Laboratories and service-robot operators that run and repair their own arms need a left five-finger robot hand for things made for people: handles, bags, tools, keys and push buttons. It works indoors through a full shift, often holding one grip for minutes, and meets dust, spray and knocks. If the arm's emergency stop cuts the supply, the hand must keep its grip. Fingertips wear and fingers break. The operator's technician wants to change a fingertip with the hand on the arm, and a whole finger at the bench within an hour.

The hand is commanded over CAN FD or RS485. It plugs into the maker's own arm coupling, whose sizes are fixed. The maker plans 500 a year. It has a machine shop, an electronics bench and an assembly room, and the usual outside suppliers of castings, mouldings, sheet work, gears, springs, printed parts, extrusions, rubber, coatings and circuit boards.

| Need | Target or limit |
|---|---|
| Palm width, without the thumb | 95 mm at most |
| Length, lowest face to middle fingertip | 225 mm at most |
| Mass | 700 g at most |
| Fingers, open to closed, unloaded | 1.2 s at most |
| Turn of a fingertip, straight to closed | 140° at least |
| Thumb, from beside the palm to opposite the fingers | 80° at least |
| Short push of each finger's end segment | 30 N |
| Load hooked on four fingers | 300 N |
| Load on the middle of one straight fingertip | 50 N |
| Load on the thumb's pad | 37 N |
| Supply | 12 V, 72 W at most |
| Protection, on the arm | IP43 |
| Arm coupling | 46.4 mm round spigot; four radial M3 screws at 90°, 3.9 mm above its lower edge; latches midway between them; key 2.4 mm wide; below the spigot, a space 7.5 mm deep and 45.4 mm across, which narrows to 35 mm over its last 5.8 mm and has a keyway for a lug 6 mm wide |

## Design

**What a locked finger has to bear**

1. **The 50 N load sizes the finger, not the grip.** The middle finger is 41 mm from knuckle to middle joint and 51 mm from there to its tip. Its two joints move together, the middle one 1.27 times as fast when straight. A force on the pad therefore counts twice at the drive.
   - 30 N at the pad's root, 14 mm past the middle joint: 30 × (55 + 1.27 × 14) = 2.2 N m.
   - 50 N at the pad's middle, 31 mm past it: 50 × (72 + 1.27 × 31) = 5.6 N m.
   - 300 N hooked on four fingers: 75 N × 20.5 mm = 1.5 N m on a long finger, less on a short one.

   The motor makes the first. The locked mechanism only has to stand the others.

**Where six motors fit**

2. **The finger motors lie in the palm.** A 13 mm motor with gearhead and nose is 33 mm long. The index finger's first segment is 33.5 mm between pins, so a motor would fill it. A longer segment would use up the spare length and take an eight-way lead across every open knuckle. In the palm, the motors stand behind fingers 20.5 mm apart, and the palm is 83 mm wide.

3. **One motor curls a whole finger.** Four more motors for the middle joints would add 4 × 23.5 = 94 g, and take 600 g to 694 g before their housings and drivers. Instead, two links, side by side, cross from a pin behind the knuckle to a pin in front of the middle joint. The knuckle turns 70° and the middle joint follows through 88°. A light spring takes up the play.

**A grip that stays shut without current**

4. **An M4 × 0.7 screw works each knuckle through a crank.** Its lead angle is 3.6°, below the friction angle of 5.7° at a coefficient of 0.1, so it locks. A worm wheel of the thumb's size (7.2 mm pitch radius) would see 5.6 / 0.0072 = 780 N on a tooth section of 2.5 mm², or 310 MPa in bronze.
   - Torque: the motor gives 5.8 mN m at 1.5 A. Through 36:1 at 80% and a screw at 29%, its friction taken as high as 0.13 here, that is 435 N. On the crank's shortest arm, 6.4 mm, with 90% in the pins, it makes 2.5 N m against the 2.2 needed. Rated torque is 0.95 N m, so 30 N is a short push that the screw then holds.
   - Speed: a 9.2 mm stroke at 29,000 / 36 rpm takes 0.98 s.
   - Locked load: 5.6 N m on the 6.7 mm arm of an open finger is 830 N. The 6 × 12 mm thrust bearing carries 1,590 N static, a factor of 1.9. The gearhead sees no thrust, because only a blade joins it to the screw.
   - The bronze nut slides between a floor and a roof in the finger base, which take its torque and keep the screw from bending.

5. **Hardened pins, 7075 aluminium bones.** The drag links and coupling links together put 1,350 N on the 3 mm knuckle pin. That is 675 N a side, and 675 × 1.9 / 2.65 = 480 MPa in bending. The knuckle and middle pins run in bronze bushes.

**A thumb that turns two ways**

6. **Both thumb axes use a 36:1 worm stage.** A crank over 90° would lose 29% of its arm at each end, and a linkage would have to cross the swing axis. Worms give full torque throughout: 2.2 mN m × 36 × 0.8 × 36 × 0.31 = 0.71 N m, or 12 N at 60 mm.
   - The worms' lead angle is 3.5°, about that of the finger screws. Module 0.5 on a 6 mm pitch diameter would make it 4.8°, close to the friction angle of 5.7°. Module 0.4 on 6.6 mm fits the same housings, but its finer teeth bear 123 MPa of shear under the thumb's 37 N, where the coarser ones would bear 94.
   - 37 N on the pad is 37 × 0.06 = 2.2 N m, or 308 N on the wheel's teeth. Case-hardened worms run on phosphor bronze wheels.
   - The swing motor lies across the heel. The flexion motor rides in the thumb, and its worm walks round a wheel pinned to the carrier.
   - The flexion axis stands 21 mm out from the swing axis. That leaves room for a five-fold silicone boot.

**Frame, skin and water**

7. **One milled chassis carries four finger modules.** Each module has a key and two M2.5 screws. The chassis stands on the wrist ring with two dowels and two M3 screws. The hooked 300 N acts about 24 mm in front of the foot's back edge and the screws 7 mm: 300 × 24 / 7 / 2 = 510 N a screw.

8. **The knuckles stay open; the motors and main board do not.** Sealing eight finger hinges would need eight more boots. Two rubber gaskets across the palm close off the room below the knuckles, with two drains just above the palm-side one. Foam cord lies in the shells' side seams.

**Power and leads**

9. **The controller caps the sum of motor currents at 5.8 A.** With 2 W for the boards that is 5.8 × 12 + 2 = 71.6 W; a cap of 6 A would take 74 W, 2 W too much. Four fingers pushing 30 N take about 4 × 1.3 = 5.2 A. The thumb is set first and holds by its worms. A 6.3 A fuse sits on the wrist board.

10. **Only one motor lead crosses moving joints.** The flexion motor's lead crosses its own joint on the axis and the swing in a 32 mm free loop between two cable ties. Motor leads plug into the main board's outer face. The wrist harness has a loop that lets the base come 25 mm off.

**How the pieces are made**

- Chassis, finger bases, first segments, swing housing and worm box: milled 7075. 500 hands a year are few for casting dies, and milling places the bores together.
- Thumb carrier: milled stainless steel. Wrist ring: turned and milled 6061.
- Screws, nuts, glands, bushes and shafts: turned.
- Links and tip cores: laser-cut sheet with reamed holes.
- Worms: turned, hardened, ground on the journals, polished. Wheels: hobbed.
- Shells, tip covers and button: moulded PC-ABS, painted, with draft along the pull. Wrist base: moulded glass-filled nylon.
- Pads and boot: moulded silicone or NBR. Gaskets: EPDM.
- Bought: six identical gearmotors, bearings, graded shims, pins, clips, screws, seals and connectors.

**Order of assembly**

1. Press the bushes into the first segments.
2. Put nut, screw, shim, bearing and gland into each base. Check 0.03 to 0.08 mm of end play, then add the motor.
3. Pin on links, tip core and segment; hook in the spring; screw on the fingertip.
4. Screw the four fingers to the chassis.
5. Build the thumb's worm drives. Bolt the swing housing and chassis to the ring.
6. Fit the palm shell, then the thumb on its removable shaft.
7. Fit the main board, leads, grommet and wrist base.
8. Fit the back shell, boot, thumb shells and boot clamps. Home all axes toward open.

**Service.** A fingertip comes off with four side screws. A finger is held by two screws and a plug, but the thumb, boot and both palm shells must come off first.

**Check against the brief**

| Target | Verdict |
|---|---|
| Palm 95 mm | Met: 83 mm, 84 mm over the boot's cuff |
| Length 225 mm | Met: about 200 mm |
| Mass 700 g | Met by estimate: 600 g |
| Closing 1.2 s | Met by calculation: 0.98 s |
| Fingertip turn 140° | Met: 158° |
| Thumb 80° | Met: 90° |
| Push 30 N | Missed over most of the pad: on the middle finger 34 N at its root, 22 N at its middle, 17 N near the tip |
| Hook 300 N | To be tested; up to 240 N along a lead screw and 510 N in each foot screw |
| Straight finger 50 N | To be tested; bearing factor 1.9 |
| Thumb 37 N | To be tested; 123 MPa tooth shear |
| 12 V, 72 W | Met by calculation: 71.6 W at the full cap, 69.6 W for the motors and 2 W for the boards |
| IP43 | To be tested; needs the arm's socket over the wrist port |
| Grip kept without supply | To be tested under vibration; the lead angle is 3.6° in the fingers and 3.5° in the thumb, against a friction angle of 5.7° |
| Arm coupling | Spigot and screws met: 46.4 mm, M3 holes 3.9 mm up. Key notch and wrist base open: at 2.4 mm and 45.4 mm they fit without play, so the notch must be drawn wider and the base smaller by their tolerances |
| Fingertip changed on the arm | Met: four side screws, reached with the neighbouring fingers curled |
| Finger changed in an hour | To be tested; the likeliest to fail. If it does, the palm shell must be divided so that the thumb can stay on |
| Full-shift duty | To be tested by cycling |
| Knocks | Not shown: only static loads are worked out |
| CAN FD or RS485 | Met: the main board has a transceiver for each |

Weak spots I accept: the encoders sit on the motors, so the hand must home after each start; it stays shut until the bus or the button opens it, so that its load can be set down first. The wheels' hollow tooth flanks need a finishing hob of the worm's own form.

Two I do not accept: a trapped object, or a person's finger, cannot be freed by hand with the supply off, and a struck finger does not fold away, with nothing yet to show that it bears the blow.

Still to do before release; the model that follows has none of it.

1. Give each finger and the thumb a way to be opened by hand with the supply off. A driver can't turn a lead screw from its tip, because the closed finger's crank pin lies across it. What has to be worked out is how a tool reaches each screw and worm, or what uncouples them without weakening the lock.
2. Ask the buyer whether 30 N at the pad's root will do. At its middle it takes 30 × 0.111 = 3.3 N m, and so a stronger motor: slower gearing would close in 1.3 s.
3. Work out what a blow puts on a locked finger's pins, thrust bearing and gland. If they can't bear it, the finger needs a part that yields.
4. Give the key notch and the wrist base their play in the arm's coupling.

design.py (build123d, millimetres) builds the pieces and their assembly, and ends with product, the parts list, where each made piece names the folder of its shop programs. Its other words: bodies: what moves as one, the first standing still; joins: how the copies of a body hold; joints: a tree, each at 0 in the pose drawn; stops: copies that meet at the end of a range; loops: pins that close a linkage; couples: gears, screws, belts and cables; followers: pushed along until they touch; springs: their two ends; cables: drawn only; order: each copy with the way it comes from, and how far; show: about six seconds of the product at work; stands: false if it is held, hung or bolted down; mounted: what a wall, door or bench holds; slings: cloth or cord fast to two bodies; bends: pressed aside as the other moves; part_of: the larger machine; carries: the load of its use; yearly: how many are made in a year; spec: the ratings, loads, sizes and flows of such a product; drives: what moves each axis; tools: tool points with their payload. Part 1 of 4:

FILE: design.py
"""Left five-finger robot hand: six brushless drives, ten joints.

z runs from the wrist to the fingertips, x toward the thumb, y out of the palm.
"""

import math
from bisect import bisect
from functools import cache
from itertools import accumulate

from build123d import *


# ---- Fingers: knuckle pin x, y, z; splay; first segment; end segment. Depths along y
FINGERS = {
    "index": (28.4, -9.5, 107, 1, 33.5, 51),
    "middle": (7.7, -11, 110, 0, 41, 51),
    "ring": (-12.8, -11, 108, -1.5, 41, 41.5),
    "little": (-33.3, -9.5, 102.5, -3, 33.5, 36.5),
}
SHORT_FIRST, LONG_FIRST = FINGERS["index"][4], FINGERS["middle"][4]
LONG_TIP, RING_TIP, LITTLE_TIP = (FINGERS[name][5] for name in ("middle", "ring", "little"))
FIRST_LEAN, TIP_LEAN = 6, 6  # the open finger curves a little toward the palm
KNUCKLE_RANGE, GRIP_AT, PAD_MIDDLE = [-1, 70], 14, 31  # the range begins on the open stop; the root and the middle of a long tip's pad

# ---- Finger linkage: (radius, angle from the finger's axis toward the palm)
CRANK, LINK_ROOT, LINK_END = (8, 55), (4.6, -40), (3.8, 55)
HINGE_PIN, CRANK_PIN, LINK_PIN, PRESS, PLAY = 3, 2.5, 2, 0.02, 0.03  # the pins are bought at size, so their holes are reamed under or over
LINK_SHEET, DRAG_LENGTH, DRAG_WIDTH, DRAG_NOSE = 1.21, 13.3, 5, 0.5
LINK_EYE, LINK_WAIST, LINK_X, DRAG_X = 2, 2.6, 2.5, 3.95
LINK_NECK = (2, 2.7, 6)  # width; from the eye to its narrowest, and to the full shank
BUSH_D, BUSH_LENGTH, BUSH_FLANGE, BUSH_PRESS, BUSH_CLOSES = 4.5, 2.2, (5.8, 0.5), 0.035, 0.03  # the bore is made wider by what it closes in pressing
SPRING_PIN, SPRING_D, SPRING_WIRE, SPRING_COILS, SPOOL_D = (-2.3, 26.8), 4.5, 0.7, 22, 3  # wound without initial tension

# ---- First segment: sections are (z or distance from the middle pin, back, half of the flat, shoulder)
FIRST_WIDTH, CHEEK_GAP, EAR_GAP, CHEEK_R, EAR_R, EAR_EDGE, CRANK_LOBE = 15, 10.6, 9, 4.6, 4.8, 1.7, 2.6
FIRST_FLOOR, CHEEK_TOP, FORK_DEPTH, BAND = -5.8, 14, 3, (-7.7, 7.8, 13, 13.5)  # the band over the dome: face, from, crest, radius of its arch
FIRST_ROOT_ROWS = [(-6, -9.4, 4.4, -6.4), (11, -9.2, 4, -5.8)]
FIRST_END_ROWS = [(-12, -8, 3.4, -4.3), (-2, -7, 5.4, -4.8), (6, -6.4, 6.2, -4.8)]
FIRST_PAD = (14, 13.5, 6.8, 2.6)  # width, start, end short of the middle pin, height

# ---- End segment
CORE_SHEET, CORE_R, CORE_LENGTH = 4.76, 4.8, 22
TIP_SEAM, TIP_WALL, TIP_ROOT, TIP_NECK, TIP_DOME, NAIL = 2.5, 1.5, 8.8, 10.7, 7, 11
TIP_SCREW_Y, TIP_SCREWS = -2.2, ((7.8, 2), (11.7, 1.6))  # (height, thread)

# ---- Finger base and lead screw, measured from the knuckle pin
HEAD_WIDTH, HEAD_SLOT, HEAD_R, HEAD_BACK, HEAD_FLOOR = 10.4, 7.6, 4, -6.9, -5.4
DOME_Z, DOME_R, ROOT_LOBE = 4.3, 3.6, 2.4
BASE_WIDTH, BASE_BACK, BASE_TOP, TRACK_FLOOR, TRACK_ROOF = 13, -1, -8.5, 3.65, (9, 13.5, -8.8)  # the roof: width, outer face, end
HOUSING_WIDTH, HOUSING_TOP, THRUST_SEAT, COLLAR_LENGTH, COLLAR_D, JOURNAL_LENGTH = 15.6, -22, -23.5, 1.2, 9.2, 2
GLAND_D, GLAND_THREAD, GLAND_TAPPED, GLAND_FLANGE, GLAND_RIM = 13, (1.1, 3.3), (4.1, 4.9), (15.4, 1.3, 14), 1.2  # from, to; tapped, bored; diameter, thickness, across flats
KEY_Z, KEY_SIZE, KEY_HEIGHT, BASE_SCREWS = -16.2, (13.5, 6), 1, (-12.7, -19.5)
SCREW_Y, SCREW_D, SCREW_LEAD, SCREW_TIP, SCREW_RELIEF = 7, 4, 0.7, -6.6, (-21.9, -23.3)
SEAL, SEAL_BORE = (3, 1), 4.75  # an O-ring, bore and cord, that lies in the thread's relief
NUT_D, NUT_WIDTH, NUT_FLAT, NUT_TOP, TRUNNION_LENGTH, NUT_STOP = 7.6, 7.8, 3.3, 1.9, 2.5, (7.4, 0.95, 3)  # the stop: width, height, length
NUT_CLIP, NUT_GROOVE = (1.9, 4.5, 0.5), (5.2, 5.8)  # DIN 6799 clip: groove, outside, thickness; its groove: from, to

# ---- Bought bearings (bore, outside, width) and gearmotor
SCREW_THRUST, THRUST, RADIAL, SMALL_RADIAL = (6, 12, 4.5), (4, 9, 4), (4, 9, 2.5), (4, 8, 2)
BEARING_FLANGE, RING_EXTRA = (10.3, 0.6), 0.3
END_PLAY, SCREW_SHIM, SHIM = 0.05, (6, 9, 0.3), (4, 6, 0.3)  # the play is set by the shim, which is drawn at the middle of its grades
MOTOR_D, MOTOR_LENGTH, MOTOR_SHAFT, GEARHEAD_LENGTH, GEARHEAD_RATIO = 13, 29, 3, 11, 36
NOSE_D, NOSE_PITCH, NOSE_THREAD, NOSE_LENGTH, NOSE_TAPPED = 10, 0.5, 2.5, 4.2, 3.3
BLADE, BLADE_SLOT = (1.1, 2), (1.2, 2.3)  # thickness, depth
LEAD_OFFSET = 3.5  # where the leads leave the encoder cap
COLLAR_Z = THRUST_SEAT - SCREW_THRUST[2] - SCREW_SHIM[2]
SCREW_END = COLLAR_Z - COLLAR_LENGTH - JOURNAL_LENGTH
MOTOR_Z = SCREW_END - NOSE_LENGTH
BASE_END = MOTOR_Z + GLAND_FLANGE[1]
GLAND_FACE = NOSE_LENGTH + JOURNAL_LENGTH - END_PLAY  # from the motor's shoulder

# ---- Thumb worm stages, measured along the worm from its middle
MODULE, WHEEL_TEETH, WHEEL_WIDTH, WHEEL_D, WORM_PITCH_D, BACKLASH = 0.4, 36, 4, 15.4, 6.6, 0.05  # a lead angle of 3.5 degrees, which locks as surely as the lead screws
CENTRES = (MODULE * WHEEL_TEETH + WORM_PITCH_D) / 2
WORM_LEAD = math.pi * MODULE
LEAD_ANGLE = math.degrees(math.atan(MODULE / WORM_PITCH_D))
WORM_THREAD, WORM_NECK, WORM_SHOULDER, WORM_TAIL = 4, 4.6, 5.2, -9.8
PIVOT_D, PIVOT_Z, THRUST_PAD, PAD_PLAY = 2.5, -7.7, (6, 1), 0.1  # the worm's far end, and the disc that it bears on
PAD_Z = PIVOT_Z - END_PLAY
WORM_THRUST = WORM_SHOULDER + SMALL_RADIAL[2] + SHIM[2]
WORM_SEATS = (PIVOT_Z + 0.3, WORM_THRUST - 0.2)  # the floors behind the radial bearings, which both float, and behind the thrust bearing
WORM_END = WORM_THRUST + THRUST[2]
WORM_MOUTH = WORM_END + NOSE_LENGTH
WORM_HOUSING, WHEEL_PIN_R = 6, 4.1
AXLE_D, AXLE_PLAY, AXLE_HEAD, AXLE_END, CLIP, SIDE_PLAY = 4, 0.02, (5.3, 0.7), 0.9, (3.2, 7, 0.6), 0.05  # DIN 6799 clip: groove, outside, thickness

# ---- Thumb: the swing axis lies just behind the palm's face, the flexion axis in front of it
SWING_X, SWING_Y, SWING_WORM_Z, FLEX_R, FLEX_Z = 20, 18, 35.7, 21, 50  # the swing axis lies near the collar's rim, and the flexion axis so far beyond it that the boot has room to fold
THUMB_SWING, THUMB_LEAN = 59, 44
SWING_RANGE, FLEX_RANGE = [-38, 54], [-21, 36]  # from stop to stop; the controller keeps one degree off each
CARRIER_WIDTH, CARRIER_TOP, CARRIER_R, CARRIER_LOBE, FORK_ROOT, FORK_PLAY, AXLE_BOSS = 8, 3.8, 5.8, 6.3, FLEX_R - 9.5, 0.1, 6.2
FLEX_STOP, SWING_STOP = (6.3, 2.6, 4), (7.6, 10, CARRIER_TOP + 2.4)  # lugs: the floor that they meet, from, to; horn: from, to, top
CHEEK, CHEEK_OFF = RADIAL[2] - BEARING_FLANGE[1], RING_EXTRA + SIDE_PLAY  # what holds an axle's bearing, and how far it stands off the carrier
BOX_GAP, BOX_BRIDGE = CARRIER_WIDTH + 2 * CHEEK_OFF, 9
BOX_TONGUE, THUMB_SCREWS, THUMB_SEAT = (1, 3.8, 8, 51.5), (21.5, 26.8), -0.5  # tongue: front, back, width, top
TONGUE_RIBS, MOTOR_ROOM, TAIL_R = (6.6, 44), 0.4, 3  # the ribs that make the tongue a trough round the motor: edge, end
TONGUE_BED, THUMB_LAP, BULKHEAD = (18, 44, 1.3), (20, 33, 1.2, 10), (50.6, 1.5, 7.2)  # from, to, rib; from, to, depth, half width; z, thickness, half width
LEAD_THICK, LOOP_LEVEL, LOOP_ENDS = 1, 47.5, (8.5, 8)  # the flexion motor's lead is tied down this far out on the carrier, and at this x on the swing housing
STRAP, STRAP_HEAD, STRAP_HOLE, STRAP_PITCH = (1.8, 0.8), (3.4, 2.7), 2.4, 7  # cable tie: width, thickness; side, height
# rows: along the thumb, across, pad side to nail side, fullness, seam
THUMB_WALL, THUMB_SEAM, THUMB_ROOT, THUMB_CENTRE = 1.8, 10.5, 12, 9.4
THUMB_ROWS = [(11, -11.2, 11.2, -1.8, 20.6, 2.1, THUMB_SEAM), (26, -11.2, 11.2, -1.6, 20.4, 2.2, THUMB_SEAM), (40, -11, 11, -0.5, 20.6, 2.3, THUMB_SEAM),
              (52, -11, 11, -0.5, 20.6, 2.3, THUMB_SEAM), (71, -10.6, 10.6, -1, 19.8, 2.3, THUMB_SEAM)]
THUMB_DOME, THUMB_BEND = 12, (34, 54, 28)  # the bend: from, to, angle
THUMB_PAD_EDGE = (1, 52, 65)  # the pad begins at this x and z, on a plane tilted by this angle
THUMB_TIE_Z, THUMB_TIE_SEAT, THUMB_PLUG, COLLAR_R, COLLAR_TOP = 48.9, 6, (57.5, 2), 10.5, 17.5  # the pad's plug: from, depth

# ---- Palm. Rows: height, little finger's edge, thumb's edge, back, palm side, fullness (palm side, back), seam
WALL, PALM_BASE, LAP, LAP_Z, CORD_D, CORD_ROOM = 2, 22, 1.2, (26, 90), 1.5, 1
PALM_ROWS = [(21, -21.5, 21.5, -23.3, 23.3, (2, 2), 0), (23, -27.2, 26.3, -23.8, 23.4, (2, 2.1), 0), (25, -30.8, 29.6, -24.3, 23.3, (2, 2.2), 0),
             (28.3, -34.1, 32.9, -24.9, 23.1, (2.1, 2.35), 0), (32.7, -37.1, 35.6, -25.7, 22.7, (2.2, 2.5), 0), (37, -39.2, 37.2, -26.4, 22.2, (2.3, 2.65), 0),
             (42.3, -40.7, 38, -27.5, 21.4, (2.4, 2.8), 0), (49, -41.4, 38.3, -29.2, 19.8, (2.5, 2.8), 0), (58, -42.1, 38.7, -29.9, 17.2, (2.7, 2.8), 0),
             (76, -43.2, 39.5, -28.9, 12, (3.4, 3), 0), (94, -43.5, 39.6, -25.7, 9.4, (4, 4), 0), (103, -43.4, 39.4, -24.3, 9, (4, 5.6), 0),
             (109, -43.2, 38.9, -23.3, 9, (4, 6.2), 0), (118, -42, 37.6, -21.9, 9, (4, 6.4), 0)]
FIELD_X, FIELD_ACROSS, CROWN, RECESS = -0.5, 185, (-27.5, 48, 370), (-27, 44, 500)  # the back's field: crest y and z, radius along it
FIELD_EDGE = [(-36.5, 114), (-35.3, 94), (-33.4, 74.5), (-30.2, 56), (-26.6, 48.6), (-20.5, 45), (-2, 43.9), (16, 45), (22.2, 49.8), (25.4, 61), (27.6, 79), (29.6, 114)]
WEBS = [(-23.3, 103.8, -2.2), (-2.55, 106.3, -0.7), (18.3, 106.1, 0.5)]  # x, bottom, splay
WEB_R, WEB_FLARE = 3.1, (5.4, 3.8)
HOOD_EDGE, HOOD_RIM, HOOD_SLOPE, HOOD_CHEEK = -5.8, (-10.6, 3.1), 32, 8.2
SHOULDER = [(12.8, -22), (10.3, -2.5), (7.8, 7.5)]  # out from the outer fingers' axes, and up from their knuckle pins
BUTTON_Z, BUTTON_SIZE, SLIT_SIZE = 34.6, (25.6, 14.8), (11.2, 2.4)
BUTTON_LAND, BUTTON_FLANGE, BUTTON_GAP, KEY_TRAVEL, SWITCH_Z = -22.2, 1, 0.3, 0.25, 38.1
CUSHIONS, CUSHION_SIZE = ((-11.5, 33.6), (11.5, 33.6)), (4, 2.2)
SHELL_SCREW_X, SHELL_SCREW_Z, SHELL_SCREW_SEAT, SHELL_SCREW_SINK = 10.7, 25.5, -19.2, (-20.4, 8)  # the mouth flares from that y, by that angle
TIE_SCREWS, TIE_SEAT, HEEL_SCREW, HEEL_SEAT = ((-22.6, 89), (17.9, 93.5)), 2.3, (4.3, 26), 19.5
THENAR_CENTRE, THENAR_ANGLE, THENAR_R, THENAR_WALL, THENAR_BEAD = (21.4, 19.9, 44.5), 65, 19.6, 1.15, (0.7, 0.9)
PALM_PAD = [(-28, 44, 5), (-14, 44, 5), (2, 60, -9), (27, 75, 5.5), (27, 82, 5.5), (-31, 78.5, 5.5)]  # corners and their radii
DRAINS, DRAIN_D = ((-38.4, 81.3), (34.5, 81.3)), 2  # just above the gasket
PAD_STUDS, STUD_D, STUD_BARB = ((-26, 48), (-13, 50), (-26, 74), (-2, 82.5), (24, 83)), 2.4, 0.5
# the boot's folds: their depth, how square they are, and how far their crests swell beyond the straight way between the cuffs (on top, behind, below, on the palm side)
BOOT_FOLDS, FOLD_DEPTH, FOLD_SQUARE, FOLD_SWELL = 5, (2.4, 4.2, 4.2, 3.6), (1, 1, 1, 1), (3.2, 1.4, 7.2, 1.6)
BOOT_WALL, CUFF_GRIP, CUFF_WALL, CUFF_FOOT = 0.6, 0.2, (1.7, 1.4), -3.3  # the cuffs on the palm and on the thumb
BAND_SIZE, BAND_Z, BAND_GROOVE, BAND_SQUEEZE, BUCKLE = (1.9, 0.25), (-2.9, 14), 0.3, 0.1, (0.8, 3.6)

# ---- Chassis and main board
CHASSIS_BACK, CHASSIS_RAIL, CHASSIS_SPINE, CHASSIS_POST, SPINE_X, SPINE_WIDTH = -15, -10.5, -3, -0.3, -1.7, 5.2
CHASSIS_SIDES, POST_HEIGHT, FOOT_HALF, FOOT_TOP, FOOT_SCREWS = (-36.5, 33), 86, 13.2, 32, ((-5.5, -8), (5.5, -8))
WINDOW_TOP, STANDOFF, STANDOFF_D, BOARD_SCREWS = 71, 3.2, 5, ((SPINE_X, 46), (-12, 80), (8, 80))
BOARD_THICK, BOARD_Y = 1.2, CHASSIS_BACK - STANDOFF
MAIN_BOARD = [(-12.5, 33, 2), (12.5, 33, 2), (16.5, 42.6, -2), (25, 46.6, 2), (25, 82, 2), (-28, 82, 2), (-28, 46.6, 2), (-16.5, 42.6, -2)]  # the motors' leads rise beside its tab
MOTOR_SOCKETS = {"index": (19, 58), "middle": (6.5, 58), "ring": (-10.5, 58), "little": (-23, 58), "swing": (-21.5, 76.5), "flex": (17.7, 76.5)}
HARNESS_X, HARNESS_Z, HARNESS_SLOT, HARNESS_WIRE, HARNESS_PITCH = -2, 34.8, (17, 3.4), 1.1, 1.5  # the slot lets the plug through
GASKET_Z, GASKET_WIDTH, SQUEEZE, SIDE_SQUEEZE = (77, 84.3), 3, 1.2, 0.4  # across the palm, and across the back above the board
# Hirose DF52, Molex Pico-Lock and JST SH sockets: width, depth, height, mouth ahead of the middle of the footprint
MOTOR_SOCKET, HARNESS_SOCKET, POWER_SOCKET, BUS_SOCKET = (8.6, 2.8, 1.75, 1.5), (15.7, 6.1, 2, 3.3), (8, 7.6, 2, 4.2), (5, 4.3, 2.9, 2.6)
SWITCH_BODY, SWITCH_HEIGHT = (4.2, 2.8, 1.4), 1.9

# ---- Wrist: the maker's own coupling. Angles run from the back of the hand toward the thumb
RING_D, RING_BOTTOM, RING_BORE, RING_WEB, RING_TOP, RING_PILOT = 46.4, 7.5, 40, 18.5, 22.8, 40.6
LIP_D, LIP_Z, GROOVE_D, GROOVE_Z = 48.4, (19.4, 21.8), 43, 16.8
RING_TURN, RING_HOLE_Z, WINDOW_Z, WINDOW_SIZE, WINDOW_R, WINDOW_BEVEL = 30, 11.4, 11.1, (4.6, 3.6), 0.8, 0.5
KEY_WINDOW, KEY_NOTCH = (10.2, 7.6, 3.8), (-34, 9.3, 2.4)  # (z, width, height); (angle, z of its round end, width)
CAP_D, CAP_FLOOR_D, CAP_RIM, CAP_SKIRT, CAP_WALL = 45.4, 35, 5.8, 14.5, 1.6
CAP_SCREW_R, CAP_SCREW_ANGLES, CAP_SEAT, CAP_BOSS = 16, (38, 158, 278), 14.2, 6.8
PORT_X, PORT_Y, PORT_TOP, PORT_PLAY = (-11, 5.8), -14.2, 6.5, 0.15
SWING_SCREWS, SWING_TAPPED, SWING_FOOT = ((13, 11.5), (0, 12.3), (1.5, 1.5)), 7, 6  # the holes' depth, and the foot's height under the motor
DOWEL, FOOT_DOWELS, SWING_DOWELS = (2.5, 8), ((-10.6, -5.4), (10.6, -5.4)), ((12.3, 1.8), (-0.3, 7.8))  # pressed into the ring's web
DOWEL_DEPTH = RING_WEB + DOWEL[1] - RING_TOP + 0.5
WRIST_BOARD_Z, WRIST_BOARD_SCREWS, WRIST_SOCKETS_X = 6.2, ((-8, 9), (10, -2)), (-5.9, 2.7)
WRIST_BOARD = [(-10.45, -13.8, 0.6), (5.55, -13.8, 0.6), (7.35, -7.3, -1.2), (12.6, -5.1, 1), (12.6, 8.8, 1), (0, 11.3, 1), (-10.5, 11.3, 1), (-10.5, -11, 1)]
WRIST_HARNESS_Y = -3.8


# ================================================================ Tools of the drawing
MIN_Z = (Align.CENTER, Align.CENTER, Align.MIN)
MAX_Z = (Align.CENTER, Align.CENTER, Align.MAX)
UPRIGHT = Plane((0, 0, 0), x_dir=(0, 0, 1), z_dir=(0, 1, 0))  # rows along z, across x, high in y
THUMBWISE = Plane((0, 0, 0), x_dir=(0, 0, 1), z_dir=(1, 0, 0))  # rows along z, across y, high in x
PITCHES = {1.6: 0.35, 2: 0.4, 2.5: 0.45, 3: 0.5, 4: 0.7}


def sin(angle):
    return math.sin(math.radians(angle))


def cos(angle):
    return math.cos(math.radians(angle))


def tan(angle):
    return math.tan(math.radians(angle))


def polar(radius, angle):
    """(y, z) in a finger, the angle running from its axis toward the palm."""
    return radius * sin(angle), radius * cos(angle)


def round_wrist(radius, angle):
    return radius * sin(angle), -radius * cos(angle)


def facing(origin, way):
    """A place whose z points that way."""
    return Plane(origin, z_dir=way).location


def from_back(y):
    """The sketch plane (x, z) at y; its normal points out of the back of the hand."""
    return Plane.XZ.offset(-y)


def belt(*corners):
    """The face inside a belt that runs anticlockwise round circles (u, v, r); r < 0: a hollow corner, r left off: a sharp one."""
    corners = [(Vector(c[0], c[1]), c[2] if len(c) > 2 else 0) for c in corners]
    ways = [math.degrees(math.atan2((b - a).Y, (b - a).X) + math.asin((r - s) / (b - a).length)) - 90 for (a, r), (b, s) in zip(corners, corners[1:] + corners[:1])]
    edges = []
    for k, (centre, r) in enumerate(corners):
        on = lambda angle, centre=centre, r=r: centre + Vector(cos(angle), sin(angle)) * r
        if r:
            turn = (ways[k] - ways[k - 1]) % 360 - 360 * (r < 0)
            edges.append(Edge.make_three_point_arc(on(ways[k - 1]), on(ways[k - 1] + turn / 2), on(ways[k])))
        edges.append(Edge.make_line(on(ways[k]), on(ways[k], *corners[(k + 1) % len(corners)])))
    return Face(Wire(edges))


def turned(*points):
    """A solid of revolution about z from its half section (radius, z)."""
    with BuildPart() as part:
        with BuildSketch(Plane.XZ):
            with BuildLine():
                Polyline(*points, close=True)
            make_face()
        revolve(axis=Axis.Z)
    return part.part


def drilled(d, depth, lead=0.3):
    """What a hole with a lead-in takes away, from z = 0 down."""
    return turned((0, 0), (d / 2 + lead, 0), (d / 2, -lead), (d / 2, -depth), (0, -depth))


def tapped(d, depth):
    """What a blind tapped hole takes away, from z = 0 down: the thread, and the drilled hole two pitches further."""
    core, floor = (d - PITCHES[d]) / 2, depth + 2 * PITCHES[d]
    return turned((0, 0), (d / 2 + 0.2, 0), (d / 2, -0.2), (d / 2, -depth), (core, -depth), (core, -floor), (0, -floor - core * tan(31)))


def dowel_hole():
    """What the sliding fit for one of the ring's dowels takes away, from z = 0 down: reamed, and drilled a little further."""
    r, depth = (DOWEL[0] + PLAY) / 2, DOWEL_DEPTH
    return turned((0, 0), (r + 0.3, 0), (r, -0.3), (r, -depth), (r - 0.1, -depth), (r - 0.1, -depth - 0.6), (0, -depth - 0.6 - (r - 0.1) * tan(31)))


def post(d, height, draft=1):
    """A moulded boss or core pin: d across at z = 0, growing by its draft as it rises."""
    return turned((0, 0), (d / 2, 0), (d / 2 + height * tan(draft), height), (0, height))


def section(x, y0, y1, z0, z1, n, mid, slope, side):
    """The outline across X at x: y0 to y1 wide at height mid, z0 to z1 high. n: 2 an ellipse, 6 nearly square, (above, below). Both halves lean in from mid by slope, the draft."""
    y, half, edges = (y0 + y1) / 2, (y1 - y0) / 2, []
    for high, power in zip((z1 - mid, z0 - mid), n):
        lean = min(slope * abs(high), 0.6 * half)
        turns = [k * math.pi / 400 for k in range(401)]
        rise = [abs(math.sin(t)) ** (2 / power) if 0 < k < 400 else 0 for k, t in enumerate(turns)]
        fine = [Vector(x, y + (half - lean * r) * math.copysign(abs(math.cos(t)) ** (2 / power), math.cos(t)), mid + high * r) for t, r in zip(turns, rise)]
        run = [0, *accumulate((b - a).length for a, b in zip(fine, fine[1:]))]
        spots = [(bisect(run, s := run[-1] * k / 12) - 1, s) for k in range(1, 12)]
        points = [fine[0], *(fine[i] + (fine[i + 1] - fine[i]) * ((s - run[i]) / (run[i + 1] - run[i])) for i, s in spots), fine[-1]]
        ways = [Vector(0, -lean, way * high).normalized() * (run[-1] / 12) for way in (1, -1)]
        edges.append(Edge.make_spline(points, ways, parameters=list(range(13)), scale=False))
    return Wire([edges[side < 0], Edge.make_line((x, y0, mid), (x, y1, mid))] if side else edges)


def domed(row, depth):
    """Rows that close an end over depth."""
    x, y0, y1, z0, z1, n, mid = row
    y = (y0 + y1) / 2
    return [(x + depth * (1 - math.sqrt(1 - f * f)), y + (y0 - y) * f, y + (y1 - y) * f, mid + (z0 - mid) * f, mid + (z1 - mid) * f, n, mid)
            for f in (0.12, 0.2, 0.3, 0.4, 0.5, 0.6, 0.7, 0.8, 0.87, 0.93, 0.97, 0.99, 1)]


def even(rows, count):
    """Rows at even steps, on curves that pass through the given ones and never overshoot them."""
    flat = [(*r[:5], *(r[5] if isinstance(r[5], tuple) else (r[5], r[5])), r[6]) for r in rows]
    steps = [math.hypot(b[0] - a[0], max(abs(v - u) for u, v in zip(a[1:5], b[1:5]))) for a, b in zip(flat, flat[1:])]
    rates = [[(v - u) / h for u, v in zip(a, b)] for a, b, h in zip(flat, flat[1:], steps)]
    slopes = [rates[0], *([2 * p * q / (p + q) if p * q > 0 else 0 for p, q in zip(a, b)] for a, b in zip(rates, rates[1:])), rates[-1]]
    out = []
    for i in range(count):
        s, k = i * sum(steps) / (count - 1), 0
        while k < len(steps) - 1 and s > steps[k]:
            s, k = s - steps[k], k + 1
        t, h = s / steps[k], steps[k]
        r = [(1 + 2 * t) * (1 - t) ** 2 * a + t * (1 - t) ** 2 * h * p + t * t * (3 - 2 * t) * b + t * t * (t - 1) * h * q for a, b, p, q in zip(flat[k], flat[k + 1], slopes[k], slopes[k + 1])]
        out.append((*r[:5], (r[5], r[6]), r[7]))
    return out


def laid(rows, wall=0, start=0, end=0, bend=lambda x: 0, count=24):
    """The rows of a body, or of the room a wall further in, with domes of those depths at its ends, bent in z by bend(x)."""
    if wall:
        slope = lambda k, i: (rows[min(k + 1, len(rows) - 1)][i] - rows[max(k - 1, 0)][i]) / (rows[min(k + 1, len(rows) - 1)][0] - rows[max(k - 1, 0)][0])
        rows = [(r[0], *(r[i] + wall * math.hypot(1, slope(k, i)) * (1 if i % 2 else -1) for i in range(1, 5)), *r[5:]) for k, r in enumerate(rows)]
    for way, depth in ((1, start), (-1, end)):
        first, *rest = rows[::way]
        if depth:
            rows = (domed((first[0] + way * wall, *first[1:]), way * (depth - wall)) + rest)[::way]
    return [(*r[:3], r[3] + bend(r[0]), r[4] + bend(r[0]), r[5], r[6] + bend(r[0])) for r in even(rows, count)]


def body(rows, side=0, past=0, at=UPRIGHT, draft=1.5):
    """A smooth solid through laid rows. side 1 or -1 gives only what lies above or below the seam; a room then reaches `past` beyond it."""
    near = [(rows[max(k - 1, 0)], rows[min(k + 1, len(rows) - 1)]) for k in range(len(rows))]
    steep = [min(math.hypot(1, max(abs(b[1] - a[1]), abs(b[2] - a[2])) / (b[0] - a[0])), 4) for a, b in near]
    return Solid.make_loft([at * section(*r[:6], r[6] - side * past, tan(draft) * s, side) for r, s in zip(rows, steep)])


# ================================================================ Where the links stand
def knuckle(name):
    x, y, z, splay = FINGERS[name][:4]
    return Pos(x, y, z) * Rot(0, splay, 0)


def first_place(name):
    return knuckle(name) * Rot(-FIRST_LEAN, 0, 0)


def tip_place(name):
    return first_place(name) * Pos(0, 0, FINGERS[name][4]) * Rot(-TIP_LEAN, 0, 0)


def link_span(first):
    """From the link's pin in the base to its pin in the tip core, as (y, z) in the base."""
    return Vector(polar(first, FIRST_LEAN)) + Vector(polar(LINK_END[0], LINK_END[1] + FIRST_LEAN + TIP_LEAN)) - Vector(polar(*LINK_ROOT))


def aimed(start, span):
    """A place in a finger at start (y, z), whose z points along span."""
    return Pos(0, *start) * Rot(-math.degrees(math.atan2(span.X, span.Y)), 0, 0)


def nut_height(flexion):
    y, z = polar(CRANK[0], CRANK[1] + flexion)
    return z - math.sqrt(DRAG_LENGTH ** 2 - (y - SCREW_Y) ** 2)


CRANK_IN_FIRST = polar(CRANK[0], CRANK[1] - FIRST_LEAN)
NUT_Z = nut_height(0)
SPRING_SPAN = Vector(SPRING_PIN).rotate(Axis.Z, -FIRST_LEAN) - Vector(polar(*LINK_ROOT))
SPRING_FITTED = SPRING_SPAN.length + (SPOOL_D + LINK_PIN) / 2  # inside the hooks, which bear on the far sides of spool and pin
SPRING_FREE = (SPRING_COILS + 1) * SPRING_WIRE + 2 * (SPRING_D - 2 * SPRING_WIRE)
SPRING_BETWEEN = SPRING_FITTED - SPOOL_D - LINK_PIN
CARRIER = Pos(SWING_X, SWING_Y, FLEX_Z) * Rot(0, 0, THUMB_SWING)
THUMB = CARRIER * Pos(FLEX_R, 0, 0) * Rot(0, THUMB_LEAN, 0)
# a worm stage: z along the worm toward its motor, the wheel on the side of -x
FLEX_STAGE = THUMB * Pos(CENTRES, 0, 0)
SWING_STAGE = Plane((SWING_X, SWING_Y - CENTRES, SWING_WORM_Z), x_dir=(0, -1, 0), z_dir=(-1, 0, 0)).location
CARRIER_BOTTOM = SWING_WORM_Z + WHEEL_WIDTH / 2
SWING_ARMS = (SWING_WORM_Z - WHEEL_WIDTH / 2 - CHEEK_OFF, FLEX_Z + CARRIER_TOP + CHEEK_OFF)
SWING_GRIP, FLEX_GRIP = (gap + 2 * (RADIAL[2] + RING_EXTRA) for gap in (SWING_ARMS[1] - SWING_ARMS[0], BOX_GAP))  # over an axle's two inner rings
THENAR = Plane(THENAR_CENTRE, x_dir=(0, 0, 1), z_dir=(cos(THENAR_ANGLE), sin(THENAR_ANGLE), 0)).location
STRAPS = (CARRIER * Pos(LOOP_ENDS[0], 0, LOOP_LEVEL - FLEX_Z), Pos(LOOP_ENDS[1], SWING_Y - CENTRES + 1 + CARRIER_WIDTH / 2, LOOP_LEVEL))
CUFFS, CUFF_R = (THENAR, THUMB * Pos(THUMB_CENTRE, 0, 0)), (THENAR_R + CUFF_WALL[0], COLLAR_R + CUFF_WALL[1])


# ================================================================ Fingers
def fine_thread(d, length, depth):
    """What the thread for a gland or a gearmotor's nose takes away, from the mouth at z = 0 down: tapped for that length, and bored to that depth."""
    core = (d - NOSE_PITCH) / 2
    return turned((0, 0), (d / 2 + 0.3, 0), (d / 2, -0.3), (d / 2, -length), (core, -length), (core, -depth), (0, -depth))


@cache
def make_finger_base():
    """Knuckle head with its bright dome, the nut's track and the screw's bearing housing. The origin is the knuckle pin."""
    root, (roof_width, roof_face, roof_end) = polar(*LINK_ROOT), TRACK_ROOF
    with BuildPart() as base:
        with BuildSketch(Plane.YZ):
            add(belt((BASE_BACK, BASE_TOP), (TRACK_FLOOR, BASE_TOP), (TRACK_FLOOR + 3.3, -5.2, -3.3), (0, 0, HEAD_R), (*root, ROOT_LOBE), (HEAD_BACK, root[1] + ROOT_LOBE), (HEAD_BACK, -2), (BASE_BACK, -6)))
        extrude(amount=HEAD_WIDTH / 2, both=True)
        with BuildSketch(Plane.XY.offset(DOME_Z)):
            with Locations((0, HEAD_FLOOR)):
                Ellipse(HEAD_WIDTH / 2 - 0.1, DOME_R)
                Rectangle(HEAD_WIDTH, 2 * DOME_R, align=(Align.CENTER, Align.MAX), mode=Mode.INTERSECT)
        revolve(axis=Axis((0, HEAD_FLOOR, DOME_Z), (1, 0, 0)))
        with BuildSketch(from_back(HEAD_FLOOR + 0.1)):  # slot for the links and the spring
            with Locations((0, 7.6)):
                RectangleRounded(HEAD_SLOT, 20, 1.7)
        extrude(amount=-12, mode=Mode.SUBTRACT)
        with Locations((0, BASE_BACK, BASE_TOP)):  # the nut's track: a floor and a roof, between which it slides
            Box(BASE_WIDTH, TRACK_FLOOR - BASE_BACK, BASE_TOP - HOUSING_TOP, align=(Align.CENTER, Align.MIN, Align.MAX))
        with Locations((0, TRACK_FLOOR, roof_end)):
            Box(roof_width, roof_face - TRACK_FLOOR, roof_end - HOUSING_TOP, align=(Align.CENTER, Align.MIN, Align.MAX))
        with BuildSketch(Plane.YZ):
            with Locations((SCREW_Y, HOUSING_TOP + 10)):
                RectangleRounded(2 * (SCREW_Y - TRACK_FLOOR), 20, 2)
        extrude(amount=BASE_WIDTH, both=True, mode=Mode.SUBTRACT)
        with Locations((0, TRACK_FLOOR, nut_height(KNUCKLE_RANGE[0]) + NUT_TOP)):  # the stop that the nut homes on
            Box(*NUT_STOP, align=(Align.CENTER, Align.MIN, Align.MIN))
        with BuildSketch(Plane.XY.offset(BASE_END)):  # bearing housing
            add(belt((-HOUSING_WIDTH / 2, BASE_BACK), (HOUSING_WIDTH / 2, BASE_BACK), (0, SCREW_Y, HOUSING_WIDTH / 2)))
        extrude(amount=HOUSING_TOP - BASE_END)
        with BuildSketch(from_back(BASE_BACK)):  # key that sits in the chassis
            with Locations((0, KEY_Z)):
                SlotOverall(*KEY_SIZE, rotation=90)
        extrude(amount=KEY_HEIGHT)
        with Locations(facing((0, SCREW_Y, BASE_END), (0, 0, -1))):
            add(fine_thread(GLAND_D, *GLAND_TAPPED), mode=Mode.SUBTRACT)
            Cylinder(SCREW_THRUST[1] / 2, THRUST_SEAT - BASE_END, align=MAX_Z, mode=Mode.SUBTRACT)
        with Locations(facing((0, SCREW_Y, THRUST_SEAT), (0, 0, -1))):
            add(drilled(SEAL_BORE, HOUSING_TOP - THRUST_SEAT + 1), mode=Mode.SUBTRACT)
        with Locations(*[facing((0, BASE_BACK - KEY_HEIGHT, z), (0, -1, 0)) for z in BASE_SCREWS]):
            add(drilled(2.5, 7, 0.2), mode=Mode.SUBTRACT)
        for at, d in (((0, 0), HINGE_PIN - PRESS), (root, LINK_PIN - PRESS)):
            with Locations(facing((HEAD_WIDTH / 2, *at), (1, 0, 0))):
                add(drilled(d, HEAD_WIDTH), mode=Mode.SUBTRACT)
    return base.part


@cache
def make_lead_screw():
    """M4 x 0.7 screw with a round relief, a collar between two journals, and the slot for the gearmotor's blade."""
    r, seat, journal, (top, foot) = SCREW_D / 2, SCREW_THRUST[0] / 2, (SCREW_THRUST[0] - PLAY) / 2, SCREW_RELIEF
    with BuildPart() as screw:
        add(turned((0, SCREW_TIP), (r - 0.5, SCREW_TIP), (r, SCREW_TIP - 0.5), (r, THRUST_SEAT), (seat, THRUST_SEAT - 1), (seat, COLLAR_Z), (COLLAR_D / 2, COLLAR_Z),
                   (COLLAR_D / 2, COLLAR_Z - COLLAR_LENGTH), (journal, COLLAR_Z - COLLAR_LENGTH), (journal, SCREW_END + 0.2), (journal - 0.2, SCREW_END), (0, SCREW_END)))
        with BuildSketch(Plane.XZ):
            with Locations((SEAL[0] / 2 + 1, (top + foot) / 2)):
                RectangleRounded(2, top - foot, SEAL[1] / 2)
        revolve(axis=Axis.Z, mode=Mode.SUBTRACT)
        with BuildSketch(Plane.XY.offset(SCREW_END)):
            SlotCenterToCenter(MOTOR_SHAFT, BLADE_SLOT[0], rotation=90)
        extrude(amount=BLADE_SLOT[1], mode=Mode.SUBTRACT)
    return screw.part


@cache
def make_gland():
    """Shuts a base's housing and carries the gearmotor, whose shoulder is z = 0. Its bore is the screw's radial bearing,
    and its face takes the collar when the finger is pushed from behind."""
    (flange, thick, flats), (start, end), r, pilot, top = GLAND_FLANGE, GLAND_THREAD, GLAND_D / 2, (SCREW_THRUST[1] - PLAY) / 2, GLAND_FACE + GLAND_RIM
    with BuildPart() as gland:
        add(turned((0, 0), (flange / 2, 0), (flange / 2, thick), (r - 0.4, thick), (r - 0.4, thick + start), (r, thick + start), (r, thick + end - 0.4), (r - 0.4, thick + end),
                   (pilot, thick + end), (pilot, top - 0.3), (pilot - 0.3, top), (COLLAR_D / 2 + 0.3, top), (COLLAR_D / 2 + 0.3, GLAND_FACE), (0, GLAND_FACE)))
        Box(flange, flats, 2 * top, mode=Mode.INTERSECT)
        with Locations(facing((0, 0, 0), (0, 0, -1))):
            add(fine_thread(NOSE_D, NOSE_TAPPED, NOSE_LENGTH + 0.2), mode=Mode.SUBTRACT)
        with Locations((0, 0, GLAND_FACE)):
            add(drilled(SCREW_THRUST[0], JOURNAL_LENGTH), mode=Mode.SUBTRACT)
    return gland.part


@cache
def make_nut():
    """Barrel nut with a grooved trunnion at each end, two flats that slide between the track's floor and roof, and one that meets the open stop."""
    half, end, r, groove, (inner, outer) = NUT_WIDTH / 2, NUT_WIDTH / 2 + TRUNNION_LENGTH, CRANK_PIN / 2, NUT_CLIP[0] / 2, NUT_GROOVE
    side = [(NUT_D / 2, half), (r, half), (r, inner), (groove, inner), (groove, outer), (r, outer), (r, end - 0.2), (r - 0.2, end), (0, end)]
    with BuildPart() as nut:
        add(turned(*[(radius, -x) for radius, x in side[::-1]], *side), rotation=(0, 90, 0))
        Box(2 * end + 1, 2 * NUT_FLAT, NUT_D + 1, mode=Mode.INTERSECT)
        split(bisect_by=Plane.XY.offset(NUT_TOP), keep=Keep.BOTTOM)
        Hole(SCREW_D / 2)
    return nut.part


@cache
def make_drag_link():
    """From the nut's trunnion to the crank pin. It pulls and pushes, so the locked screw holds the finger both ways."""
    with BuildPart() as link:
        with BuildSketch():
            SlotCenterPoint(((DRAG_LENGTH + DRAG_NOSE) / 2, 0), (0, 0), DRAG_WIDTH)
            with Locations((0, 0), (DRAG_LENGTH, 0)):
                Circle((CRANK_PIN + PLAY) / 2, mode=Mode.SUBTRACT)
        extrude(amount=LINK_SHEET)
    return link.part


def coupling_link(first):
    """Crosses from behind the knuckle to the front of the middle joint, so that the end segment curls with the first.
    The neck behind the eye passes the middle pin with the finger open."""
    length, (width, narrowest, full) = link_span(first).length, LINK_NECK
    neck, waist = width / 2 + 2, LINK_WAIST / 2
    flank = [(narrowest, neck, -2), (full, waist, 0), (length - full, waist, 0), (length - narrowest, neck, -2)]
    with BuildPart() as link:
        with BuildSketch():
            add(belt((0, 0, LINK_EYE), *[(u, -v, r) for u, v, r in flank], (length, 0, LINK_EYE), *flank[::-1]))
            with Locations((0, 0), (length, 0)):
                Circle((LINK_PIN + PLAY) / 2, mode=Mode.SUBTRACT)
        extrude(amount=LINK_SHEET)
    return link.part


@cache
def make_short_link():
    return coupling_link(SHORT_FIRST)


@cache
def make_long_link():
    return coupling_link(LONG_FIRST)


@cache
def make_spool():
    """Keeps the two links apart and takes the spring's hook."""
    half = LINK_X - 0.05
    with BuildPart() as spool:
        Cylinder(SPOOL_D / 2, 2 * half)
        chamfer(spool.edges().filter_by(GeomType.CIRCLE), 0.15)
        Hole((LINK_PIN + PLAY) / 2)
    return spool.part


@cache
def make_spring():
    """Extension spring that takes up the play of the linkage and the screw."""
    with BuildPart() as spring:
        Cylinder(SPRING_D / 2, SPRING_BETWEEN, align=MIN_Z)
        Hole(SPRING_D / 2 - SPRING_WIRE)
    return spring.part


@cache
def make_bush():
    """Flanged plain bearing of the finger hinges; the flange, which is the domed head on a finger's side, stands on z = 0."""
    bore, seat, (flange, thick) = (HINGE_PIN + PLAY + BUSH_CLOSES) / 2, (BUSH_D + BUSH_PRESS) / 2, BUSH_FLANGE
    with BuildPart() as bush:
        add(turned((bore, -BUSH_LENGTH), (seat - 0.2, -BUSH_LENGTH), (seat, 0.3 - BUSH_LENGTH), (seat, 0), (flange / 2, 0), (flange / 2, 0.2), (seat, thick), (bore, thick)))
    return bush.part


def first_segment(length):
    """An open channel with a waisted back, two cheeks at the knuckle and a fork at the middle joint."""
    half, (band, band_foot, crest, arch) = FIRST_WIDTH / 2, BAND
    with BuildPart() as first:
        for z, back, flat, shoulder in FIRST_ROOT_ROWS + [(length + z, *rest) for z, *rest in FIRST_END_ROWS]:
            with BuildSketch(Plane.XY.offset(z)):
                with BuildLine():
                    Polyline((half, shoulder), (half, 10), (-half, 10), (-half, shoulder))
                    SagittaArc((-half, shoulder), (-flat, back), -0.05 * (half - flat))
                    Line((-flat, back), (flat, back))
                    SagittaArc((flat, back), (half, shoulder), -0.05 * (half - flat))
                make_face()
        loft()
        with BuildSketch(Plane.YZ):
            add(belt((0, 0, CHEEK_R), (*CRANK_IN_FIRST, CRANK_LOBE), (EAR_R + 4, 13, -4), (0, length, EAR_R), (-10, length - 8), (-10, band_foot), (band, band_foot), (band, band_foot - 0.6), (-CHEEK_R - 3.3, band_foot - 3.9, -3.3)))
        extrude(amount=half + 1, both=True, mode=Mode.INTERSECT)
        with BuildSketch(from_back(band)):  # the arched band
            with Locations((0, crest - arch)):
                Circle(arch)
        extrude(amount=3, mode=Mode.SUBTRACT)
        with BuildSketch(from_back(0)) as ends:  # the ears are rounded off outside
            with Locations((0, length + EAR_R)):
                Rectangle(FIRST_WIDTH + 2, 2 * EAR_EDGE)
            RectangleRounded(FIRST_WIDTH, 2 * (length + EAR_R + 0.1), EAR_EDGE + 0.1, mode=Mode.SUBTRACT)
        extrude(ends.sketch, amount=12, both=True, mode=Mode.SUBTRACT)
        with BuildSketch(from_back(FIRST_FLOOR)):
            Rectangle(EAR_GAP, 2 * length)
        extrude(amount=-16, mode=Mode.SUBTRACT)
        with BuildSketch(from_back(0)):
            with Locations((0, band_foot - 10)):
                RectangleRounded(CHEEK_GAP, 20, 2.4)
            with Locations((0, length - FORK_DEPTH + 10)):
                RectangleRounded(EAR_GAP, 20, 1.6)
        extrude(amount=12, both=True, mode=Mode.SUBTRACT)
        with BuildSketch(from_back(band + 1)):  # room for the dome, the spring and the drag links' noses
            with Locations((0, CHEEK_TOP - 10)):
                RectangleRounded(CHEEK_GAP, 20, 1.6)
        extrude(amount=-20, mode=Mode.SUBTRACT)
        for at, d in (((0, 0), BUSH_D), ((0, length), BUSH_D), (CRANK_IN_FIRST, CRANK_PIN - PRESS), (SPRING_PIN, LINK_PIN - PRESS)):
            with Locations(facing((half, *at), (1, 0, 0)), facing((-half, *at), (-1, 0, 0))):
                add(drilled(d, half, 0.2), mode=Mode.SUBTRACT)
    return first.part


@cache
def make_short_segment():
    return first_segment(SHORT_FIRST)


@cache
def make_long_segment():
    return first_segment(LONG_FIRST)


def first_pad(length):
    """Closes the palm side of a first segment."""
    width, start, short, height = FIRST_PAD
    span = length - short - start
    with BuildPart() as pad:
        with BuildSketch(from_back(EAR_R)):
            with Locations((0, start + span / 2)):
                RectangleRounded(width, span, 3)
        extrude(amount=-height)
        fillet(pad.edges().group_by(Axis.Y)[-1], 2)
        with BuildSketch(from_back(EAR_R)):
            with Locations((0, start + span / 2)):
                RectangleRounded(EAR_GAP - 0.1, span - 3, 1)
        extrude(amount=1)
    return pad.part


@cache
def make_short_pad():
    return first_pad(SHORT_FIRST)


@cache
def make_long_pad():
    return first_pad(LONG_FIRST)


@cache
def make_tip_core():
    """The metal bone of an end segment, whose round root is the bright tongue in the fork; drawn flat, x being the finger's y."""
    lobe, front = polar(*LINK_END), TIP_SEAM
    with BuildPart() as core:
        with BuildSketch():
            add(belt((0, 0, CORE_R), (*lobe, 2.4), (front + 2.5, 7.6, -2.5), (front - 1.5, CORE_LENGTH - 1.5, 1.5), (-1.5, CORE_LENGTH - 1.5, 1.5), (3 - CORE_R, 12, 3)))
            for at, d in (((0, 0), HINGE_PIN - PRESS), (lobe, LINK_PIN - PRESS), *(((TIP_SCREW_Y, z), d) for z, d in TIP_SCREWS)):
                with Locations(at):
                    Circle(d / 2, mode=Mode.SUBTRACT)
        extrude(amount=CORE_SHEET)
    return core.part


def tip_rows(length):
    fullness = (2.3, 3.2)
    return [(-3, -7.1, 7.1, -6.3, 7, fullness, TIP_SEAM), (13, -7.2, 7.2, -6.6, 7.2, fullness, TIP_SEAM),
            (length - NAIL - 1, -6.9, 6.9, -5.2, 8.4, fullness, TIP_SEAM), (length, -6.6, 6.6, -4.4, 8.4, fullness, TIP_SEAM)]


def nail(length, wall=0):
    """What the sloping facet of the fingernail takes away."""
    with BuildPart() as cut:
        with BuildSketch(Plane.YZ):
            Polygon((-7.8 + wall, length - NAIL - 5 - wall / 2), (2 + wall, length + 2 - wall / 2), (-12, length + 2), align=None)
        extrude(amount=9, both=True)
    return cut.part


def tip_room(length, wall=TIP_WALL):
    with BuildPart() as room:
        add(body(laid(tip_rows(length), wall, end=TIP_DOME), side=-1, past=1))
        add(nail(length, wall), mode=Mode.SUBTRACT)
        split(bisect_by=Plane((0, 0, 14 + wall), z_dir=(0, tan(2), 1)))
    return room.part


def tip_root_cuts():
    """The core's slot, the notch that shows its tongue, and the room that the links and pins need."""
    with BuildPart() as cuts:
        with BuildSketch(from_back(-CORE_R - 0.05)):
            with Locations((0, 6)):
                Rectangle(CORE_SHEET + 0.08, 2 * (CORE_LENGTH - 5.7))
        extrude(amount=-9, taper=-0.6)
        with BuildSketch(from_back(-CORE_R + 1)):
            with Locations((0, -4.2)):
                RectangleRounded(CORE_SHEET + 0.5, 10, 1.2)
        extrude(amount=4)
        with BuildSketch(Plane.YZ):
            Polygon((-8, -4), (5, -4), (5, 6.8), (-1.7, 3.2), (-1.7, -1.4), (-8, -1.7), align=None)
        extrude(amount=9, both=True)
    return cuts.part

def tip_flank(side):
    """The flat on one side of the root, with the pocket and the holes of its two screws."""
    (low, _), (high, _) = TIP_SCREWS
    with BuildPart() as flank:
        with BuildSketch(Plane.YZ.offset(side * TIP_NECK / 2)):
            with Locations((-2, low - 4)):
                Rectangle(14, 12.4)
            SlotCenterPoint((TIP_SCREW_Y, high - 1), (TIP_SCREW_Y, high), 3.6)
        extrude(amount=side * 4)
        with BuildSketch(Plane.YZ.offset(side * TIP_ROOT / 2)):
            with Locations((-2, EAR_R + 0.5 - 5)):
                Rectangle(14, 10)
        extrude(amount=side * 4)
        for z, d in TIP_SCREWS:
            with Locations(facing((side * TIP_NECK / 2, TIP_SCREW_Y, z), (side, 0, 0))):
                Cylinder(d / 2 + 0.1, 3, align=MAX_Z)
    return flank.part


def tip_cover(length):
    with BuildPart() as cover:
        add(body(laid(tip_rows(length), end=TIP_DOME), side=-1))
        for cut in (nail(length), tip_room(length), tip_root_cuts(), tip_flank(1), tip_flank(-1)):
            add(cut, mode=Mode.SUBTRACT)
    return cover.part


def tip_pad(length):
    """The soft palm side of an end segment, with a plug that sits in the cover."""
    rows = tip_rows(length)
    with BuildPart() as pad:
        add(body(laid([(10.5, *rows[1][1:]), *rows[2:]], start=5, end=TIP_DOME), side=1))
        with BuildSketch(from_back(TIP_SEAM)):
            with Locations((0, (CORE_LENGTH + length - 5) / 2)):
                RectangleRounded(9, length - CORE_LENGTH - 7, 3)
        extrude(amount=1.5)
    return pad.part


@cache
def make_long_tip():
    return tip_cover(LONG_TIP)


@cache
def make_ring_tip():
    return tip_cover(RING_TIP)


@cache
def make_little_tip():
    return tip_cover(LITTLE_TIP)


@cache
def make_long_tip_pad():
    return tip_pad(LONG_TIP)


@cache
def make_ring_tip_pad():
    return tip_pad(RING_TIP)


@cache
def make_little_tip_pad():
    return tip_pad(LITTLE_TIP)


# ================================================================ Thumb
def worm_bore():
    """What a worm with its bearings and its gearmotor's nose takes away; z along the worm."""
    (pad, thick), (far, step), small, big = THRUST_PAD, WORM_SEATS, SMALL_RADIAL[1] / 2, THRUST[1] / 2
    with BuildPart() as bore:
        add(turned((0, PAD_Z - thick), (pad / 2, PAD_Z - thick), (pad / 2, far), (small, far), (small, step - 0.4 * tan(31)), (small + 0.4, step), (big, step), (big, WORM_MOUTH), (0, WORM_MOUTH)))
        with Locations((0, 0, WORM_MOUTH)):
            add(fine_thread(NOSE_D, NOSE_TAPPED, NOSE_LENGTH))
    return bore.part


@cache
def make_worm():
    """Single start, right hand, hardened, with polished flanks, a ground journal at each end and a pivot at the far one."""
    outside, root, neck, r = WORM_PITCH_D / 2 + MODULE, WORM_PITCH_D / 2 - 1.25 * MODULE, WORM_NECK / 2, AXLE_D / 2
    far, near, run_out = -WORM_SHOULDER - SMALL_RADIAL[2], WORM_END, WORM_THREAD + 0.7
    gap = lambda radius: WORM_LEAD / 4 + (radius - WORM_PITCH_D / 2) * tan(20)
    with BuildPart() as groove:
        with BuildLine() as path:
            Helix(WORM_LEAD, WORM_LEAD, WORM_PITCH_D / 2)
        with BuildSketch(Plane.XZ):
            Polygon((root, -gap(root)), (outside + 0.2, -gap(outside + 0.2)), (outside + 0.2, gap(outside + 0.2)), (root, gap(root)), align=None)
        sweep(path=path.line, is_frenet=True)
    with BuildPart() as worm:
        add(turned((0, PIVOT_Z), (PIVOT_D / 2, PIVOT_Z), (r, far), (r, -WORM_SHOULDER), (neck, -WORM_SHOULDER), (neck, -run_out), (outside, 0.5 - WORM_THREAD), (outside, WORM_THREAD - 0.5), (neck, run_out),
                   (neck, WORM_SHOULDER), (r, WORM_SHOULDER), (r, near - 0.3), (r - 0.3, near), (0, near)))
        for turn in range(-4, 4):
            with Locations((0, 0, turn * WORM_LEAD)):
                add(groove.part, mode=Mode.SUBTRACT)
        with Locations((0, 0, near)):
            Box(BLADE_SLOT[0], 6, BLADE_SLOT[1], align=MAX_Z, mode=Mode.SUBTRACT)
    return worm.part


@cache
def make_thrust_pad():
    """Takes the worm's thrust away from its motor."""
    d, thick = THRUST_PAD
    with BuildPart() as pad:
        Cylinder((d - PAD_PLAY) / 2, thick, align=MAX_Z)
    return pad.part


def axle(grip):
    """A slip fit, with a head on z = 0 and a groove for a clip beyond the grip."""
    r, (head, height), (groove, _, thick) = (AXLE_D - AXLE_PLAY) / 2, AXLE_HEAD, CLIP
    near, far = -grip, -grip - thick - SIDE_PLAY
    with BuildPart() as pin:
        add(turned((0, far - AXLE_END), (r - 0.3, far - AXLE_END), (r, far - AXLE_END + 0.3), (r, far), (groove / 2, far), (groove / 2, near), (r, near), (r, 0), (head / 2, 0), (head / 2, height), (0, height)))
    return pin.part


@cache
def make_swing_shaft():
    return axle(SWING_GRIP)


@cache
def make_flexion_shaft():
    """Comes out with its clip, which frees the thumb and the palm shell when a finger is changed."""
    return axle(FLEX_GRIP)


def worm_cut(radius, side, z):
    """Where a flank of the worm, at that radius, touches the wheel in its plane z: (x, y) on a side of the tooth gap that lies on +x."""
    pitch, out, screw = MODULE * WHEEL_TEETH / 2, math.sqrt(radius ** 2 - z ** 2), WORM_LEAD / (2 * math.pi)
    flank = side * (WORM_LEAD / 4 + BACKLASH / 2 - (radius - WORM_PITCH_D / 2) * tan(20)) + screw * math.asin(z / radius)
    slope = -side * tan(20) * out / radius - screw * z / radius ** 2
    contact = (WORM_PITCH_D / 2 - out) / slope
    return Vector(CENTRES - out, contact).rotate(Axis.Z, math.degrees((flank - contact) / pitch))


@cache
def make_worm_wheel():
    """Throated: the teeth wrap the worm and touch it along lines. A tooth and the driving pin's hole lie on +x."""
    throat, crest = WORM_PITCH_D / 2 - MODULE, WORM_PITCH_D / 2 + MODULE
    with BuildPart() as gap:
        for z in (k * WHEEL_WIDTH / 4 for k in range(-2, 3)):
            radii = (crest, (crest + throat) / 2 - 0.1, math.hypot(throat - 0.1, 0.6 * z))
            left, right = ([worm_cut(radius, side, z) for radius in radii] for side in (-1, 1))
            roots = [flank[0].normalized() * (CENTRES - crest - MODULE / 4) for flank in (left, right)]
            with BuildSketch(Plane.XY.offset(z)):
                with BuildLine():
                    ThreePointArc(*left)
                    Line(left[2], right[2])
                    ThreePointArc(*right[::-1])
                    Polyline(right[0], *roots[::-1], left[0])
                make_face()
        loft()
    with BuildPart() as wheel:
        Cylinder(WHEEL_D / 2, WHEEL_WIDTH)
        Torus(CENTRES, throat, mode=Mode.SUBTRACT)
        with PolarLocations(0, WHEEL_TEETH, 180 / WHEEL_TEETH):
            add(gap.part, mode=Mode.SUBTRACT)
        Hole(AXLE_D / 2)
        with Locations((WHEEL_PIN_R, 0, 0)):
            Hole(LINK_PIN / 2)
    return wheel.part


def stop_lug(flexion, side):
    """The heel and the tip (x, z) of the carrier's lug that lies flat on the worm box's floor at that flexion."""
    floor, *reach = FLEX_STOP
    return [tuple(Vector(FLEX_R, 0) + Vector(floor, side * z).rotate(Axis.Z, flexion - THUMB_LEAN))[:2] for z in reach]


def strap_holes(strap):
    """The mouths of the two holes that a cable tie goes through."""
    return [strap * facing((0, CARRIER_WIDTH / 2, side * STRAP_PITCH / 2), (0, 1, 0)) for side in (-1, 1)]


@cache
def make_carrier():
    """Turns on the swing shaft and holds both worm wheels, each by a pin. Two lugs on its nose stop the flexion, and a horn on its top the swing.
    The origin is on the swing axis, level with the flexion axis."""
    bottom, half, (inner, outer, top) = CARRIER_BOTTOM - FLEX_Z, CARRIER_WIDTH / 2, SWING_STOP
    with BuildPart() as carrier:
        with BuildSketch(Plane.XZ):
            add(belt((-half, bottom), (CARRIER_LOBE, bottom), (FORK_ROOT + 1.5, -CARRIER_R - 2.4, -2.4), *stop_lug(FLEX_RANGE[0], -1)[::-1], (FLEX_R, 0, CARRIER_R), *stop_lug(FLEX_RANGE[1], 1),
                     (FLEX_R, 0, CARRIER_R), (outer, top), (inner, top), (inner - 1.6, CARRIER_TOP + 1.6, -1.6), (-half, CARRIER_TOP)))
        extrude(amount=half, both=True)
        with BuildSketch():
            add(belt((0, 0, half), (2 * FLEX_R, -half), (2 * FLEX_R, half)))
        extrude(amount=20, both=True, mode=Mode.INTERSECT)
        with BuildSketch():  # the fork for the flexion wheel
            with Locations((FORK_ROOT + 10, 0)):
                RectangleRounded(20, WHEEL_WIDTH + FORK_PLAY, 1.6)
        extrude(amount=20, both=True, mode=Mode.SUBTRACT)
        with Locations((0, 0, CARRIER_TOP)):
            add(drilled(AXLE_D, CARRIER_TOP - bottom), mode=Mode.SUBTRACT)
        with Locations(facing((WHEEL_PIN_R, 0, bottom), (0, 0, -1))):
            add(drilled(LINK_PIN, 5), mode=Mode.SUBTRACT)
        for x, d in ((FLEX_R, AXLE_D), (FLEX_R - WHEEL_PIN_R, LINK_PIN)):
            with Locations(facing((x, half, 0), (0, 1, 0))):
                add(drilled(d, CARRIER_WIDTH), mode=Mode.SUBTRACT)
        with Locations(*strap_holes(CARRIER.inverse() * STRAPS[0])):
            add(drilled(STRAP_HOLE, CARRIER_WIDTH), mode=Mode.SUBTRACT)
    return carrier.part


def tongue_section(play=0):
    """The tongue with its two ribs, before it is hollowed for the motor."""
    (front, _, width, _), edge, half = BOX_TONGUE, TONGUE_RIBS[0] + play, BOX_GAP / 2 + CHEEK
    side = [(front, width / 2 + play), (front + half - width / 2, half + play), (edge, half + play)]
    return belt(*[(x, -y) for x, y in side], *side[::-1])
